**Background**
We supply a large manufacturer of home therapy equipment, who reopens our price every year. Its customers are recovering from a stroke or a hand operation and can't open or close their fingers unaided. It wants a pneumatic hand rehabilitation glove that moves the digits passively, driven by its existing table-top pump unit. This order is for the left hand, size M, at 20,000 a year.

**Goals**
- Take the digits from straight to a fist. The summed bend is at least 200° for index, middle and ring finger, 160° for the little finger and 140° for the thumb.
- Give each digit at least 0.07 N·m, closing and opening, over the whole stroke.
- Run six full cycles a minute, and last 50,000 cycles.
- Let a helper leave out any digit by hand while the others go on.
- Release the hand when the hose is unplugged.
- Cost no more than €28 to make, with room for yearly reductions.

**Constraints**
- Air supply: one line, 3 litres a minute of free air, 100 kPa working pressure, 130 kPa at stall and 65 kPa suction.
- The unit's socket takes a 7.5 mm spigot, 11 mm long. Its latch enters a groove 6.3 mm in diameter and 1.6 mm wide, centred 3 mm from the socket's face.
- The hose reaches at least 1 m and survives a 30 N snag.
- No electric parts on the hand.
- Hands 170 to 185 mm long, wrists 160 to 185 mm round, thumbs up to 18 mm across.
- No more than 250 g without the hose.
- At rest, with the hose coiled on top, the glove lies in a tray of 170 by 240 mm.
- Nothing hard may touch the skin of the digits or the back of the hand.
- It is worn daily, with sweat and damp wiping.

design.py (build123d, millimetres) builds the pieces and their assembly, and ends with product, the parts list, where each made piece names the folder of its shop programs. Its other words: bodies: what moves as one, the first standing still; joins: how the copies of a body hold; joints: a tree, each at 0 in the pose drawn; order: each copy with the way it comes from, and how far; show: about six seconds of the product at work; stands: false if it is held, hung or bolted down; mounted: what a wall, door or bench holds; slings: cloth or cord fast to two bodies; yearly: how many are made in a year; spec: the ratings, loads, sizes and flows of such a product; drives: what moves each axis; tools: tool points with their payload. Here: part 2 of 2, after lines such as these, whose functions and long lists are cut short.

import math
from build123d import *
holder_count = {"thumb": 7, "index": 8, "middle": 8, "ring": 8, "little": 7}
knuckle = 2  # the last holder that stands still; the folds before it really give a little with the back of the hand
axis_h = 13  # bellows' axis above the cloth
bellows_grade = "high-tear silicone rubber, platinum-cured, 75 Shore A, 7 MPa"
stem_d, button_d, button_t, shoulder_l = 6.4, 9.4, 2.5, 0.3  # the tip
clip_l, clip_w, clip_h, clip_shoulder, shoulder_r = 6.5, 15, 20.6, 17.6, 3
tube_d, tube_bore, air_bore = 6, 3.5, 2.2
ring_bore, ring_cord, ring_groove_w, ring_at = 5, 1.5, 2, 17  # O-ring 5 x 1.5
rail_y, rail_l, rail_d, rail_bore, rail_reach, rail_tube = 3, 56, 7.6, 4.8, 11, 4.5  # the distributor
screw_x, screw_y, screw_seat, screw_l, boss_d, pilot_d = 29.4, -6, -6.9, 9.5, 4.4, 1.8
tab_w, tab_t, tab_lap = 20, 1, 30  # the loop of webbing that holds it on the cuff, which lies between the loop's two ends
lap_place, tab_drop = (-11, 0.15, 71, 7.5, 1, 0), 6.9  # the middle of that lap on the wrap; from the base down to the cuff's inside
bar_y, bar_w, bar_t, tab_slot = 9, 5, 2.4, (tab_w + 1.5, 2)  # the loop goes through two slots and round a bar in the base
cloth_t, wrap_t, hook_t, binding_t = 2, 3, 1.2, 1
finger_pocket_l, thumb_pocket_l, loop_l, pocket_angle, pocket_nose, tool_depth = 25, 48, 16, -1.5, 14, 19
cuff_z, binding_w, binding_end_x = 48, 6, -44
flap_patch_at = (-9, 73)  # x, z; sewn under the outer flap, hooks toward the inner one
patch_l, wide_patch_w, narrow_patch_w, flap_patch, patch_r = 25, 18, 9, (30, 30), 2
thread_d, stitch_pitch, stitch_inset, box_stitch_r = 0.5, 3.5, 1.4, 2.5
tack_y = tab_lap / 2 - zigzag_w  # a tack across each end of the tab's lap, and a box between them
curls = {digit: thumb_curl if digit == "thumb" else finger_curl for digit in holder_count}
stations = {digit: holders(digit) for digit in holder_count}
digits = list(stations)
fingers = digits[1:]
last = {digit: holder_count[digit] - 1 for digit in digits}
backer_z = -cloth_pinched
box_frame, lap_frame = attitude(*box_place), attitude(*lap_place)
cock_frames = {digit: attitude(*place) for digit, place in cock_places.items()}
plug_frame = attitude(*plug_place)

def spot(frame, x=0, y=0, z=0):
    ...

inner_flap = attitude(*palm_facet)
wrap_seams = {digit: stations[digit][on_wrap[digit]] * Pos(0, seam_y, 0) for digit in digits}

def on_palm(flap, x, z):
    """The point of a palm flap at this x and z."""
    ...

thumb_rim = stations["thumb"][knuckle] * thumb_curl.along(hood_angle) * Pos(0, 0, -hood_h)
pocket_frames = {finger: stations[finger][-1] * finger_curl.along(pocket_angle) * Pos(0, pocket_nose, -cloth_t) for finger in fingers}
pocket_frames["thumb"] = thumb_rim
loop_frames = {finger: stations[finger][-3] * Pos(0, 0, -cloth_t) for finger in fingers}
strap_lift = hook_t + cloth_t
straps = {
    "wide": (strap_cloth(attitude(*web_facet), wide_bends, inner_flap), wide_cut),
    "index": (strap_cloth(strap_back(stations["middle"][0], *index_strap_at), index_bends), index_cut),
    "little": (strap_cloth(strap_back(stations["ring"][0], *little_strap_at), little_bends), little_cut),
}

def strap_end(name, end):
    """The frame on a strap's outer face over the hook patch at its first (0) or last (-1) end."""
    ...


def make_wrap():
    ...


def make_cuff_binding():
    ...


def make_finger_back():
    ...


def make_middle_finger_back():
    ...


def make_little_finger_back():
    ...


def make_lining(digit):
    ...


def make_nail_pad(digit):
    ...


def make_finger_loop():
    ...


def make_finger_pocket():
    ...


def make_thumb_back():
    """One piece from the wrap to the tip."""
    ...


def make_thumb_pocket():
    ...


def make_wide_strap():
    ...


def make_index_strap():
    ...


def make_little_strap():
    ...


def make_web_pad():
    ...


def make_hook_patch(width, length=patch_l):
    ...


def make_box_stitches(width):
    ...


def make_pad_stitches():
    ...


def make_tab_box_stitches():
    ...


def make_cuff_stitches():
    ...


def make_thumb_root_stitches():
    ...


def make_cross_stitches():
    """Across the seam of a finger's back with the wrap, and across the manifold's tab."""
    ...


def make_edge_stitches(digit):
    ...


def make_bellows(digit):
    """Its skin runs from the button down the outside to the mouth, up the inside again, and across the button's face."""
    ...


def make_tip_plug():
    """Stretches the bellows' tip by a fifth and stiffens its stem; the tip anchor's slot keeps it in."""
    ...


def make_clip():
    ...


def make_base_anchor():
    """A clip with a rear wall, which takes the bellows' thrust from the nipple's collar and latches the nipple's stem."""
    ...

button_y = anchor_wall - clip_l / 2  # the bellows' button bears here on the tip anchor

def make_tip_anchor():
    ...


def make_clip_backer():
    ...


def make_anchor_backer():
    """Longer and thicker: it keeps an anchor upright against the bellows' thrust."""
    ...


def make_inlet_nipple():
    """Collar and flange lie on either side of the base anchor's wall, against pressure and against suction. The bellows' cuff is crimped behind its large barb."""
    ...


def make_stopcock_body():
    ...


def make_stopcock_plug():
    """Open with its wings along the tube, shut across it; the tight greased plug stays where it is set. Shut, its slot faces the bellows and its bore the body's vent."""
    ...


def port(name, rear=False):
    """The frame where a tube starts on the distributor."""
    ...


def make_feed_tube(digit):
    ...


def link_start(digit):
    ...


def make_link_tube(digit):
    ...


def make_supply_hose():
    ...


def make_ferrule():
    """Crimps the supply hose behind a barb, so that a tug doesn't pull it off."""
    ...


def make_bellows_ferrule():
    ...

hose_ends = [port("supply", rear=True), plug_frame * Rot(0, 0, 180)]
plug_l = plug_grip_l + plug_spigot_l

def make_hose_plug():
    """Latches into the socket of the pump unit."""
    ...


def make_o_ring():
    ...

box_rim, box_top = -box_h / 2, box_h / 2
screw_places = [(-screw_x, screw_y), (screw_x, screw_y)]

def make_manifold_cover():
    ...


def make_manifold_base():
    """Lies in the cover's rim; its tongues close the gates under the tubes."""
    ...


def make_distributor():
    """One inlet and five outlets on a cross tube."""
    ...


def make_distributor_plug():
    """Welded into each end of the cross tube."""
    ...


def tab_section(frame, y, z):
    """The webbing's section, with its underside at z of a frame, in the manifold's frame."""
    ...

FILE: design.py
def make_manifold_tab():
    """Comes down the outside of the wrap, goes round the bar in the manifold's base and runs up the inside."""
    rear, front, top = bar_y - bar_w / 2, bar_y + bar_w / 2, box_rim + bar_t
    upper, lower, end, cuff = box_rim - tab_t, box_rim - tab_drop - tab_t, tab_lap / 2, cuff_z - lap_frame.position.Z
    with BuildPart() as tab:
        with BuildSketch(Plane.YZ):
            eye = [(rear - tab_t, lower), (rear - tab_t, top + tab_t), (front + tab_t, top + tab_t), (front + tab_t, upper)]
            Polygon(*eye, (front, upper), (front, top), (rear, top), (rear, lower), align=None)
        extrude(amount=tab_w / 2, both=True)
        loft([tab_section(box_frame, front + tab_t, upper), *(tab_section(lap_frame, y, 0) for y in (-end, end))], ruled=True)
        loft([tab_section(box_frame, rear, lower), *(tab_section(lap_frame, y, -wrap_t - tab_t) for y in (cuff, end))], ruled=True)
    return tab.part


def make_tapping_screw():
    """Cross-recessed pan head, 2.2 x 9.5."""
    with BuildPart() as screw:
        with BuildSketch(Plane.XZ):
            Polygon((0, -screw_l), (0.2, -screw_l), (1.1, 1.76 - screw_l), (1.1, 0), (2.1, 0), (2.1, 1.06), (1.4, 1.83), (0, 1.83))
        revolve(axis=Axis.Z)
        with Locations((0, 0, 1.83)):
            Box(2.2, 0.5, 2, mode=Mode.SUBTRACT)
            Box(0.5, 2.2, 2, mode=Mode.SUBTRACT)
    return screw.part


# ---------------------------------------------------------------- which piece stands where

sites = [(digit, k) for digit in digits for k in range(holder_count[digit])]
length_of = {"thumb": "Thumb", "index": "Index", "middle": "Finger", "ring": "Finger", "little": "Little"}  # middle and ring finger share bellows and lining
cut_of = {"thumb": "Thumb", "index": "Finger", "middle": "Middle finger", "ring": "Finger", "little": "Little finger"}  # index and ring finger share their back


def holder_at(digit, k):
    return "Base anchor" if k == 0 else "Tip anchor" if k == last[digit] else "Clip"


def backer_at(digit, k):
    return "Clip backer" if 0 < k < last[digit] else "Anchor backer"


def frames_of(piece):
    return [stations[digit][k] for digit, k in sites if piece in (holder_at(digit, k), backer_at(digit, k))]


def copy(role, digit, k):
    """The name of the copy in this role at a digit's holder k."""
    piece = role(digit, k)
    return f"{piece}-{[site for site in sites if role(*site) == piece].index((digit, k)) + 1}"


def piece_of(digit, part):
    if part in ("back", "edge stitches"):
        return f"{cut_of[digit]} {part}"
    if part in ("bellows", "lining"):
        return f"{length_of[digit]} {part}"
    if part == "root stitches":
        return "Thumb root stitches" if digit == "thumb" else "Knuckle stitches"
    return f"{'Thumb' if digit == 'thumb' else 'Finger'} {part}"


def own(digit, part):
    """The name of a digit's copy of a soft part."""
    piece = piece_of(digit, part)
    return f"{piece}-{[other for other in digits if piece_of(other, part) == piece].index(digit) + 1}"


if __name__ == "__main__":
    clip, base_anchor, tip_anchor, nipple = make_clip(), make_base_anchor(), make_tip_anchor(), make_inlet_nipple()
    short_backer, long_backer, ferrule = make_clip_backer(), make_anchor_backer(), make_ferrule()
    finger_bellows, finger_lining, bellows_ferrule, tip_plug = make_bellows("middle"), make_lining("middle"), make_bellows_ferrule(), make_tip_plug()
    finger_back, finger_pocket, finger_loop, nail_pad = make_finger_back(), make_finger_pocket(), make_finger_loop(), make_nail_pad("middle")
    cock_body, cock_plug, rail_plug, screw = make_stopcock_body(), make_stopcock_plug(), make_distributor_plug(), make_tapping_screw()
    wide_patch, narrow_patch = make_hook_patch(wide_patch_w), make_hook_patch(narrow_patch_w)
    wide_stitches, narrow_stitches = make_box_stitches(wide_patch_w), make_box_stitches(narrow_patch_w)
    edge_stitches, cross_stitches = make_edge_stitches("index"), make_cross_stitches()
    bases, tips = ({digit: stations[digit][end] for digit in digits} for end in (0, -1))
    assembly = Compound(children=[
        Location() * make_wrap(),  # Wrap-1
        Location() * make_cuff_binding(),  # Cuff binding-1
        Plane(on_palm(inner_flap, *flap_patch_at), Plane(inner_flap).x_dir, Plane(inner_flap).z_dir).location * make_hook_patch(*flap_patch),  # Flap hook patch-1
        thumb_rim * make_thumb_back(),  # Thumb back-1
        *[tips[finger] * finger_back for finger in ("index", "ring")],  # Finger back
        tips["middle"] * make_middle_finger_back(),  # Middle finger back-1
        tips["little"] * make_little_finger_back(),  # Little finger back-1
        pocket_frames["thumb"] * make_thumb_pocket(),  # Thumb pocket-1
        *[pocket_frames[finger] * finger_pocket for finger in fingers],  # Finger pocket
        *[loop_frames[finger] * finger_loop for finger in fingers],  # Finger loop
        tips["thumb"] * make_lining("thumb"),  # Thumb lining-1
        tips["index"] * make_lining("index"),  # Index lining-1
        *[tips[finger] * finger_lining for finger in ("middle", "ring")],  # Finger lining
        tips["little"] * make_lining("little"),  # Little lining-1
        tips["thumb"] * make_nail_pad("thumb"),  # Thumb nail pad-1
        *[tips[finger] * nail_pad for finger in fingers],  # Finger nail pad
        Location() * make_wide_strap(),  # Wide strap-1
        Location() * make_web_pad(),  # Web pad-1
        Location() * make_index_strap(),  # Index strap-1
        Location() * make_little_strap(),  # Little strap-1
        *[strap_end("wide", end) * Pos(0, 0, -strap_lift) * wide_patch for end in (0, -1)],  # Wide hook patch
        *[strap_end(name, end) * Pos(0, 0, -strap_lift) * narrow_patch for name in ("index", "little") for end in (0, -1)],  # Narrow hook patch
        *[strap_end("wide", end) * wide_stitches for end in (0, -1)],  # Wide box stitches
        *[strap_end(name, end) * narrow_stitches for name in ("index", "little") for end in (0, -1)],  # Narrow box stitches
        Location() * make_pad_stitches(),  # Pad stitches-1
        Location() * make_cuff_stitches(),  # Cuff stitches-1
        Location() * make_thumb_root_stitches(),  # Thumb root stitches-1
        *[wrap_seams[finger] * cross_stitches for finger in fingers],  # Knuckle stitches
        *[lap_frame * Pos(0, side * tack_y, tab_t) * cross_stitches for side in (-1, 1)],  # Tab stitches
        lap_frame * Pos(0, 0, tab_t) * make_tab_box_stitches(),  # Tab box stitches-1
        thumb_rim * Pos(0, 0, stitch_inset) * make_edge_stitches("thumb"),  # Thumb edge stitches-1
        *[tips[finger] * edge_stitches for finger in ("index", "ring")],  # Finger edge stitches
        tips["middle"] * make_edge_stitches("middle"),  # Middle finger edge stitches-1
        tips["little"] * make_edge_stitches("little"),  # Little finger edge stitches-1
        *[frame * base_anchor for frame in frames_of("Base anchor")],  # Base anchor
        *[frame * clip for frame in frames_of("Clip")],  # Clip
        *[frame * tip_anchor for frame in frames_of("Tip anchor")],  # Tip anchor
        *[frame * Pos(0, 0, backer_z) * short_backer for frame in frames_of("Clip backer")],  # Clip backer
        *[frame * Pos(0, 0, backer_z) * long_backer for digit in digits for frame in (bases[digit] * Rot(0, 0, 180), tips[digit])],  # Anchor backer
        bases["thumb"] * make_bellows("thumb"),  # Thumb bellows-1
        bases["index"] * make_bellows("index"),  # Index bellows-1
        *[bases[finger] * finger_bellows for finger in ("middle", "ring")],  # Finger bellows
        bases["little"] * make_bellows("little"),  # Little bellows-1
        *[bases[digit] * Pos(0, 0, axis_h) * Rot(0, 90, 0) * nipple for digit in digits],  # Inlet nipple
        *[bases[digit] * Pos(0, 0, axis_h) * bellows_ferrule for digit in digits],  # Bellows ferrule
        *[tips[digit] * Pos(0, button_y + button_t, axis_h) * Rot(-90, 0, 0) * tip_plug for digit in digits],  # Tip plug
        *[cock_frames[digit] * cock_body for digit in digits],  # Stopcock body
        *[cock_frames[digit] * cock_plug for digit in digits],  # Stopcock plug
        link_start("thumb") * make_link_tube("thumb"),  # Thumb link tube-1
        link_start("index") * make_link_tube("index"),  # Index link tube-1
        link_start("middle") * make_link_tube("middle"),  # Middle link tube-1
        link_start("ring") * make_link_tube("ring"),  # Ring link tube-1
        link_start("little") * make_link_tube("little"),  # Little link tube-1
        port("thumb", rear=True) * make_feed_tube("thumb"),  # Thumb feed tube-1
        port("index") * make_feed_tube("index"),  # Index feed tube-1
        port("middle") * make_feed_tube("middle"),  # Middle feed tube-1
        port("ring") * make_feed_tube("ring"),  # Ring feed tube-1
        port("little") * make_feed_tube("little"),  # Little feed tube-1
        port("supply", rear=True) * make_supply_hose(),  # Supply hose-1
        *[frame * ferrule for frame in hose_ends],  # Hose ferrule
        plug_frame * make_hose_plug(),  # Hose plug-1
        plug_frame * Pos(0, ring_at, 0) * Rot(90, 0, 0) * make_o_ring(),  # O-ring-1
        box_frame * make_manifold_tab(),  # Manifold tab-1
        box_frame * make_manifold_cover(),  # Manifold cover-1
        box_frame * make_manifold_base(),  # Manifold base-1
        box_frame * Pos(0, rail_y, 0) * make_distributor(),  # Distributor-1
        *[box_frame * Pos(side * rail_l / 2, rail_y, 0) * Rot(0, side * 90, 0) * rail_plug for side in (-1, 1)],  # Distributor plug
        *[box_frame * Pos(x, y, screw_seat) * Rot(180, 0, 0) * screw for x, y in screw_places],  # Manifold screw
    ])

black_cloth, blue_cloth, black_plastic, black_rubber = "#0b0b0e fabric", "#16298f fabric", "#1b1b20 plastic", "#141416 rubber"
black_thread, blue_thread = "#2a2a30 fabric", "#5568c8 fabric"


def made(names, material, finish, **more):
    return {name: {"folder": name.lower().replace(" ", "_"), "material": material, "finish": finish, **more} for name in names}


def kinds(*parts):
    return list(dict.fromkeys(piece_of(digit, part) for part in parts for digit in digits))


def body_of(digit, k):
    return digit if k >= last[digit] - 1 else f"{digit} arch" if k >= last[digit] - 1 - arch_clips else "hand"


def way(frame, x=0, y=0, z=0):
    """A direction of a frame."""
    return spot(frame, x, y, z) - frame.position


def bend_point(digit, gaps):
    """The point of a digit's cloth so many gaps beyond its knuckle."""
    return spot(stations[digit][knuckle] * curls[digit].along(curls[digit].step * gaps), z=bend_z)


def numbered(piece, digit):
    return f"{piece}-{digits.index(digit) + 1}"


blue_pieces = [*kinds("back", "pocket"), "Finger loop", "Wide strap", "Web pad", "Index strap", "Little strap"]
holder_pieces = ["Base anchor", "Clip", "Tip anchor", "Clip backer", "Anchor backer"]
manifold_pieces = ["Manifold cover", "Manifold base", "Distributor", "Distributor plug"]
cloth_parts = ("back", "edge stitches", "lining")
loops = {finger: f"Finger loop-{i + 1}" for i, finger in enumerate(fingers)}
tube_names = {(digit, part): f"{digit.capitalize()} {part} tube" for digit in digits for part in ("feed", "link")}
soft_tube = {"material": "silicone", "finish": black_rubber, "tube": tube_d}
stopcock = {"bought": "vented inline air stopcock, quarter turn with stops, 4 mm barbs", "material": "acetal (POM)", "finish": "#e8e6ee plastic"}
black_fabric = {"material": "fabric", "finish": black_cloth}
strap_patches = {"Wide strap-1": ["Wide hook patch-1", "Wide hook patch-2"], "Index strap-1": ["Narrow hook patch-1", "Narrow hook patch-2"], "Little strap-1": ["Narrow hook patch-3", "Narrow hook patch-4"]}
seams = {patch.replace("hook patch", "box stitches"): strap for strap, patches in strap_patches.items() for patch in patches}
seams |= {"Pad stitches-1": "Web pad-1", "Cuff stitches-1": "Cuff binding-1"} | dict.fromkeys(("Tab stitches-1", "Tab stitches-2", "Tab box stitches-1"), "Manifold tab-1")
seams |= {own(digit, "root stitches"): "Wrap-1" for digit in digits} | {own(digit, "edge stitches"): own(digit, "back") for digit in digits}
threads = {thread.rpartition("-")[0]: blue_thread for thread in seams} | dict.fromkeys(("Cuff stitches", "Tab stitches", "Tab box stitches"), black_thread)

# A digit is one soft axis: off the hand it bends evenly in its cloth, from the knuckle to the tip. Here its end turns about the middle of the arch over
# the knuckle, through the sum of all its gaps, and the two clips on that arch follow by a share of it
arch_clips, arch_share = 2, 0.38
flexion, extension = 28, {"thumb": -20, "index": -21, "middle": -21, "ring": -21, "little": -22.5}  # of each gap, from the pose as drawn; hand and air end the travel, no stop does
ranges = {digit: [angle * (last[digit] - knuckle) for angle in (extension[digit], flexion)] for digit in digits}
bend_z = -cloth_t / 2
pressure_bar, stall_bar = 1, 1.3  # the pump's working and highest pressure
closing_force, opening_force = 5.9, 6.2  # N that the folds leave of the thrust: in a worn fist at working pressure, and wide open under suction
torque, peak_torque = (round(force * (axis_h - bend_z) / 1000, 3) for force in (closing_force, opening_force))

joins = [["Cuff binding-1", "Wrap-1", "sew"], ["Flap hook patch-1", "Wrap-1", "sew"], ["Web pad-1", "Wide strap-1", "sew"]]
joins += [[patch, strap, "sew"] for strap, patches in strap_patches.items() for patch in patches]
joins += [[thread, cloth, "sew"] for thread, cloth in seams.items()]
joins += [[copy(backer_at, *site), copy(holder_at, *site), "weld"] for site in sites]
joins += [[own(digit, "bellows"), copy(holder_at, digit, k), "snap"] for digit, k in sites]
joins += [[own(digit, "lining"), copy(backer_at, digit, k), "glue"] for digit, k in sites if k < last[digit]]
joins += [[own(digit, "nail pad"), copy(backer_at, digit, k), "glue"] for digit, k in sites if k >= last[digit] - 1]
for digit in digits:
    feed, link = (tube_names[digit, part] + "-1" for part in ("feed", "link"))
    cock, inlet, back = numbered("Stopcock body", digit), numbered("Inlet nipple", digit), own(digit, "back")
    joins += [[back, "Wrap-1", "sew"], [own(digit, "pocket"), back, "sew"], [own(digit, "nail pad"), own(digit, "pocket"), "sew"]]
    joins += [[numbered(piece, digit), own(digit, "bellows"), how] for piece, how in (("Inlet nipple", "press"), ("Bellows ferrule", "crimp"), ("Tip plug", "press"))]
    joins += [[numbered(piece, digit), numbered(anchor, digit), "snap"] for piece, anchor in (("Inlet nipple", "Base anchor"), ("Bellows ferrule", "Base anchor"), ("Tip plug", "Tip anchor"))]
    joins += [[feed, "Distributor-1", "press"], [feed, cock, "press"], [link, cock, "press"], [link, inlet, "press"]]
joins += [[loop, own(finger, "back"), "sew"] for finger, loop in loops.items()]
joins += [["Supply hose-1", "Distributor-1", "press"], ["Supply hose-1", "Hose plug-1", "press"], *([f"Distributor plug-{i}", "Distributor-1", "weld"] for i in (1, 2))]
joins += [["Manifold tab-1", "Wrap-1", "sew"], *([f"Hose ferrule-{i}", "Supply hose-1", "crimp"] for i in (1, 2))]


def stitch(*cloths):
    return [{"put": [thread], "in_place": "threaded"} for thread, cloth in seams.items() if cloth in cloths]


def welding_steps(digit):
    """The cloth lies flat, skin side up, with no pocket on it yet. A holder hangs in a nest, on a steel finger through its seat, which bears under both pins."""
    steps = []
    for k, frame in reversed(list(enumerate(stations[digit]))):
        steps.append({"put": [copy(backer_at, digit, k)], "from": way(frame, z=-1), "travel": 10})
        steps.append({"put": [copy(holder_at, digit, k)], "from": way(frame, z=1), "travel": 30})
    return steps + [{"put": [own(digit, part)], "in_place": "threaded"} for part in ("nail pad", "lining")]


def pocket_steps(digit):
    """Loop and pocket are oversewn edge to edge with the back, on a cup seamer, whose wheels pass outside the holders."""
    return [
        *([{"put": [loops[digit]], "from": way(loop_frames[digit], z=-1), "travel": 5}] if digit in loops else []),
        {"put": [own(digit, "pocket")], "from": way(pocket_frames[digit], z=-1), "travel": 10},
        *stitch(own(digit, "back")),
    ]


def bellows_steps(digit):
    """A bellows is plugged, crimped on its nipple and tried for leaks, then snapped in from the side, before the next finger's holders stand there."""
    base, tip = stations[digit][0], stations[digit][-1]
    mouth = [{"put": [numbered(piece, digit)], "from": way(base, y=-1), "travel": 10} for piece in ("Bellows ferrule", "Inlet nipple")]
    plug = {"put": [numbered("Tip plug", digit)], "from": way(tip, y=1), "travel": 10}
    return [
        {"group": f"{digit} bellows", "steps": [{"put": [own(digit, "bellows")]}, plug, *mouth]},
        {"put": [f"@{digit} bellows"], "from": way(base, x=1), "travel": 20},
    ]


def strap_steps(name):
    """A strap is sewn up aside, then led through its web and hooked on."""
    strap = f"{name.capitalize()} strap-1"
    patches = [{"put": [patch], "from": way(strap_end(name, end), z=-1), "travel": 10} for patch, end in zip(strap_patches[strap], (0, -1))]
    pad = [{"put": ["Web pad-1"], "from": [0, 0, 1], "travel": 30}, *stitch("Web pad-1")] if name == "wide" else []
    return [{"group": f"{name} strap", "steps": [{"put": [strap]}, *patches, *stitch(strap), *pad]}, {"put": [f"@{name} strap"], "in_place": "threaded"}]


in_turn = ("thumb", *fingers[::-1])
order = [  # flat seams first; then, digit by digit, the holders before the pocket
    {"put": ["Wrap-1"]},
    {"put": ["Cuff binding-1"], "in_place": "wound"},  # the wrap lies flat while it is sewn and fitted out, and is closed on the hand
    {"put": ["Flap hook patch-1"], "from": way(inner_flap, y=-1), "travel": 60},
    *({"put": [own(digit, "back")], "from": way(wrap_seams[digit], z=1), "travel": 20} for digit in digits),
    *stitch("Cuff binding-1", "Wrap-1"),
    {"group": "base", "steps": [{"put": ["Manifold base-1"]}, {"put": ["Manifold tab-1"], "in_place": "threaded"}]},
    {"put": ["@base"], "from": way(lap_frame, y=-1), "travel": 45},
    *stitch("Manifold tab-1"),
    *(step for digit in in_turn for steps in (welding_steps, pocket_steps, bellows_steps) for step in steps(digit)),
    *(step for name in straps for step in strap_steps(name)),
    {"group": "air line", "steps": [
        {"put": ["Distributor-1"]},
        *({"put": [f"Distributor plug-{i}"], "from": way(box_frame, x=side), "travel": 10} for i, side in ((1, -1), (2, 1))),
        *({"put": [tube_names[digit, "feed"] + "-1"], "from": way(box_frame, y=1 if digit in fingers else -1), "travel": 12} for digit in digits),
        *({"put": [numbered("Stopcock body", digit), numbered("Stopcock plug", digit)], "from": way(cock_frames[digit], y=1), "travel": 10} for digit in digits),
        # The ferrules go on loose and are crimped once both barbs are in; they are drawn crimped
        {"group": "hose", "steps": [{"put": ["Supply hose-1"]}, *({"put": [f"Hose ferrule-{i + 1}"], "from": way(end, y=-1), "travel": 5} for i, end in enumerate(hose_ends))]},
        {"put": ["@hose"], "from": way(box_frame, y=-1), "travel": 12},
        {"put": ["Hose plug-1"], "from": way(plug_frame, y=1), "travel": 15},
        {"put": ["O-ring-1"], "from": way(plug_frame, y=1), "travel": 10},
    ]},
    {"put": ["@air line"], "from": way(box_frame, z=1), "travel": 12},
    {"put": ["Manifold cover-1"], "from": way(box_frame, z=1), "travel": 25},
    {"put": ["Manifold screw-1", "Manifold screw-2"], "from": way(box_frame, z=-1), "travel": 12},
    *({"put": [tube_names[digit, "link"] + "-1"], "in_place": "threaded"} for digit in digits),  # bent, and pushed over both its barbs
]


def bend(gap_angle, *which):
    """One pressure bends every gap of every open digit alike, as long as its tip is free."""
    angles = {digit: gap_angle * (last[digit] - knuckle) for digit in which}
    return angles | {f"{digit} arch": round(angle * arch_share) for digit, angle in angles.items()}


def cocks(*which):
    """Opens these digits' stopcocks, and shuts the others."""
    return {f"{digit} stopcock": 0 if digit in which else 90 for digit in digits}


def exercise(*which):
    """Only these digits close and open again. The helper holds the others open, whose vented bellows would go back to rest."""
    return [{"move": cocks(*which), "seconds": 0.3}, {"move": bend(curled, *which), "seconds": 0.8}, {"move": bend(opened, *which), "seconds": 0.7}]


opened, grasping, curled = -8, 7, 13  # of each gap; in the grasp the fingers have closed up side by side
pinching = 1  # there the thumb's pad presses on the side of the index finger's tip; past an opened one it closes all the way
bodies = {"hand": ["Wrap-1"]} | {f"{digit} stopcock": [numbered("Stopcock plug", digit)] for digit in digits}
for digit, k in sites:
    if body_of(digit, k) != "hand":
        bodies.setdefault(body_of(digit, k), []).extend(copy(role, digit, k) for role in (holder_at, backer_at))
joints = []
for digit in digits:
    bodies[f"{digit} arch"] += [own(digit, part) for part in ("bellows", *cloth_parts)]
    bodies[digit] += [own(digit, part) for part in ("pocket", "nail pad")] + [numbered("Tip plug", digit)]
    bodies[f"{digit} arch"] += [loops[digit]] if digit in loops else []
    hinge = {"type": "hinge", "on": "hand", "flexes": own(digit, "bellows"), "axis": way(stations[digit][0], x=-1)}
    joints += [
        {"name": f"{digit} arch", "moves": f"{digit} arch", "at": bend_point(digit, last[digit] - 1 - arch_clips - knuckle), "range": [round(end * arch_share) for end in ranges[digit]], **hinge},
        {"name": digit, "moves": digit, "at": bend_point(digit, (last[digit] - knuckle) / 2), "range": ranges[digit], **hinge},
    ]
joints += [{
    "name": f"{digit} stopcock", "type": "hinge", "on": "hand", "moves": f"{digit} stopcock", "at": frame.position, "axis": way(frame, z=1), "range": [0, 90],
    "holds_by": [numbered("Stopcock body", digit), numbered("Stopcock plug", digit)],
} for digit, frame in cock_frames.items()]
rating = {"rated": torque, "peak": peak_torque, "speed": 60}
drives = [{"joint": digit, "by": [own(digit, "bellows"), numbered("Tip anchor", digit)], "with": f"{digit} arch", **rating} for digit in digits]
drives += [{"joint": f"{digit} arch", "by": [numbered("Base anchor", digit), own(digit, "bellows")], **rating} for digit in digits]

product = {
    "name": "Pneumatic hand rehabilitation glove",
    "yearly": 20000,
    "pieces": {
        **made(["Wrap"], "fabric", black_cloth),
        **made(blue_pieces, "fabric", blue_cloth),
        **made(kinds("nail pad"), "fabric", black_cloth),
        **made(holder_pieces, "PA6", black_plastic),
        **made(manifold_pieces, "ABS", black_plastic),
        **made(["Inlet nipple", "Tip plug"], "acetal (POM)", black_plastic),
        **made(kinds("bellows"), "silicone", black_rubber, grade=bellows_grade),
        **made(["Hose plug"], "acetal (POM)", "white plastic"),
        **{name: {"bought": f"self-adhesive stretch foam strip 14 x 1.5, {name.lower()} length", **black_fabric} for name in kinds("lining")},
        "Cuff binding": {"bought": "elastic binding tape 6 mm", **black_fabric},
        "Manifold tab": {"bought": "polyester webbing 20 x 1", **black_fabric},
        "Flap hook patch": {"bought": "nylon hook tape 30 x 30", **black_fabric},
        "Wide hook patch": {"bought": "nylon hook tape 18 x 25", **black_fabric},
        "Narrow hook patch": {"bought": "nylon hook tape 9 x 25", **black_fabric},
        **{name: {"bought": f"polyester sewing thread, {name.lower()}", "material": "fabric", "finish": colour} for name, colour in threads.items()},
        "Stopcock body": stopcock,
        "Stopcock plug": stopcock,
        **{name: {"bought": f"silicone tube 6 x 3.5, {digit} {part} length", **soft_tube} for (digit, part), name in tube_names.items()},
        "Supply hose": {"bought": "silicone tube 6 x 3.5, supply length", **soft_tube},
        "Hose ferrule": {"bought": "brass crimp ferrule for 6 mm hose", "material": "brass C260", "finish": "nickel"},
        "Bellows ferrule": {"bought": "brass crimp ring 2.5 wide for 11 mm hose", "material": "brass C260", "finish": "blackened steel"},
        "O-ring": {"bought": "ORING 5x1.5"},
        "Manifold screw": {"bought": "TAPPING 2.2x9.5"},
    },
    "bodies": bodies,
    "joins": joins,
    "joints": joints,
    # The thumb's pocket is sewn to its back under the arch and under the end, and folds between them
    "slings": [[own(digit, part), "hand", digit] for digit in digits for part in cloth_parts] + [[own("thumb", "pocket"), "thumb arch", "thumb"]],
    # Supply: air at +1 / -0.65 bar from the table-top pump unit, through hose plug, distributor and one stopcock for each digit.
    # Pump, valves, boards and battery stay in that unit; the glove itself has no electric part and no cable.
    # The ratings hold both ways over the whole stroke; in the middle of it pressure gives 0.18 N m and suction 0.1.
    "drives": drives,
    "tools": [{"on": numbered("Tip anchor", digit), "at": spot(stations[digit][-1], z=-tool_depth), "payload_kg": 0.04} for digit in digits],
    "order": order,
    "show": [
        {"move": bend(opened, *digits), "seconds": 0.6},
        {"move": bend(0, *digits), "seconds": 0.4, "steady": True},
        {"move": bend(grasping, *fingers) | bend(pinching, "thumb"), "seconds": 0.4, "steady": True},
        {"move": bend(opened, *digits), "seconds": 0.7},
        *exercise("index", "ring"),
        *exercise("middle", "little"),
        *exercise("thumb"),
        {"move": cocks(*digits), "seconds": 0.3},
        {"move": bend(0, *digits), "seconds": 0.5},
    ],
    "stands": False,
    "mounted": ["Wrap-1"],  # worn on a hand
    "spec": {
        "size": [150, None, 210],
        "grams": 190,
        "loads": [{"in": own(digit, "bellows"), "bar": stall_bar} for digit in digits],
        "flows": [{  # a bellows is a dead end: "out" lies in its closed tip, and the air leaves by the way it came
            "of": "air", "bar": pressure_bar, "in": spot(plug_frame, y=plug_l - 1), "out": spot(stations[digit][-1], 0, -clip_l, axis_h),
            "open": {f"{digit} stopcock": 0}, "shut": {f"{digit} stopcock": 90}, "bore": 1.8,
        } for digit in digits],
    },
}
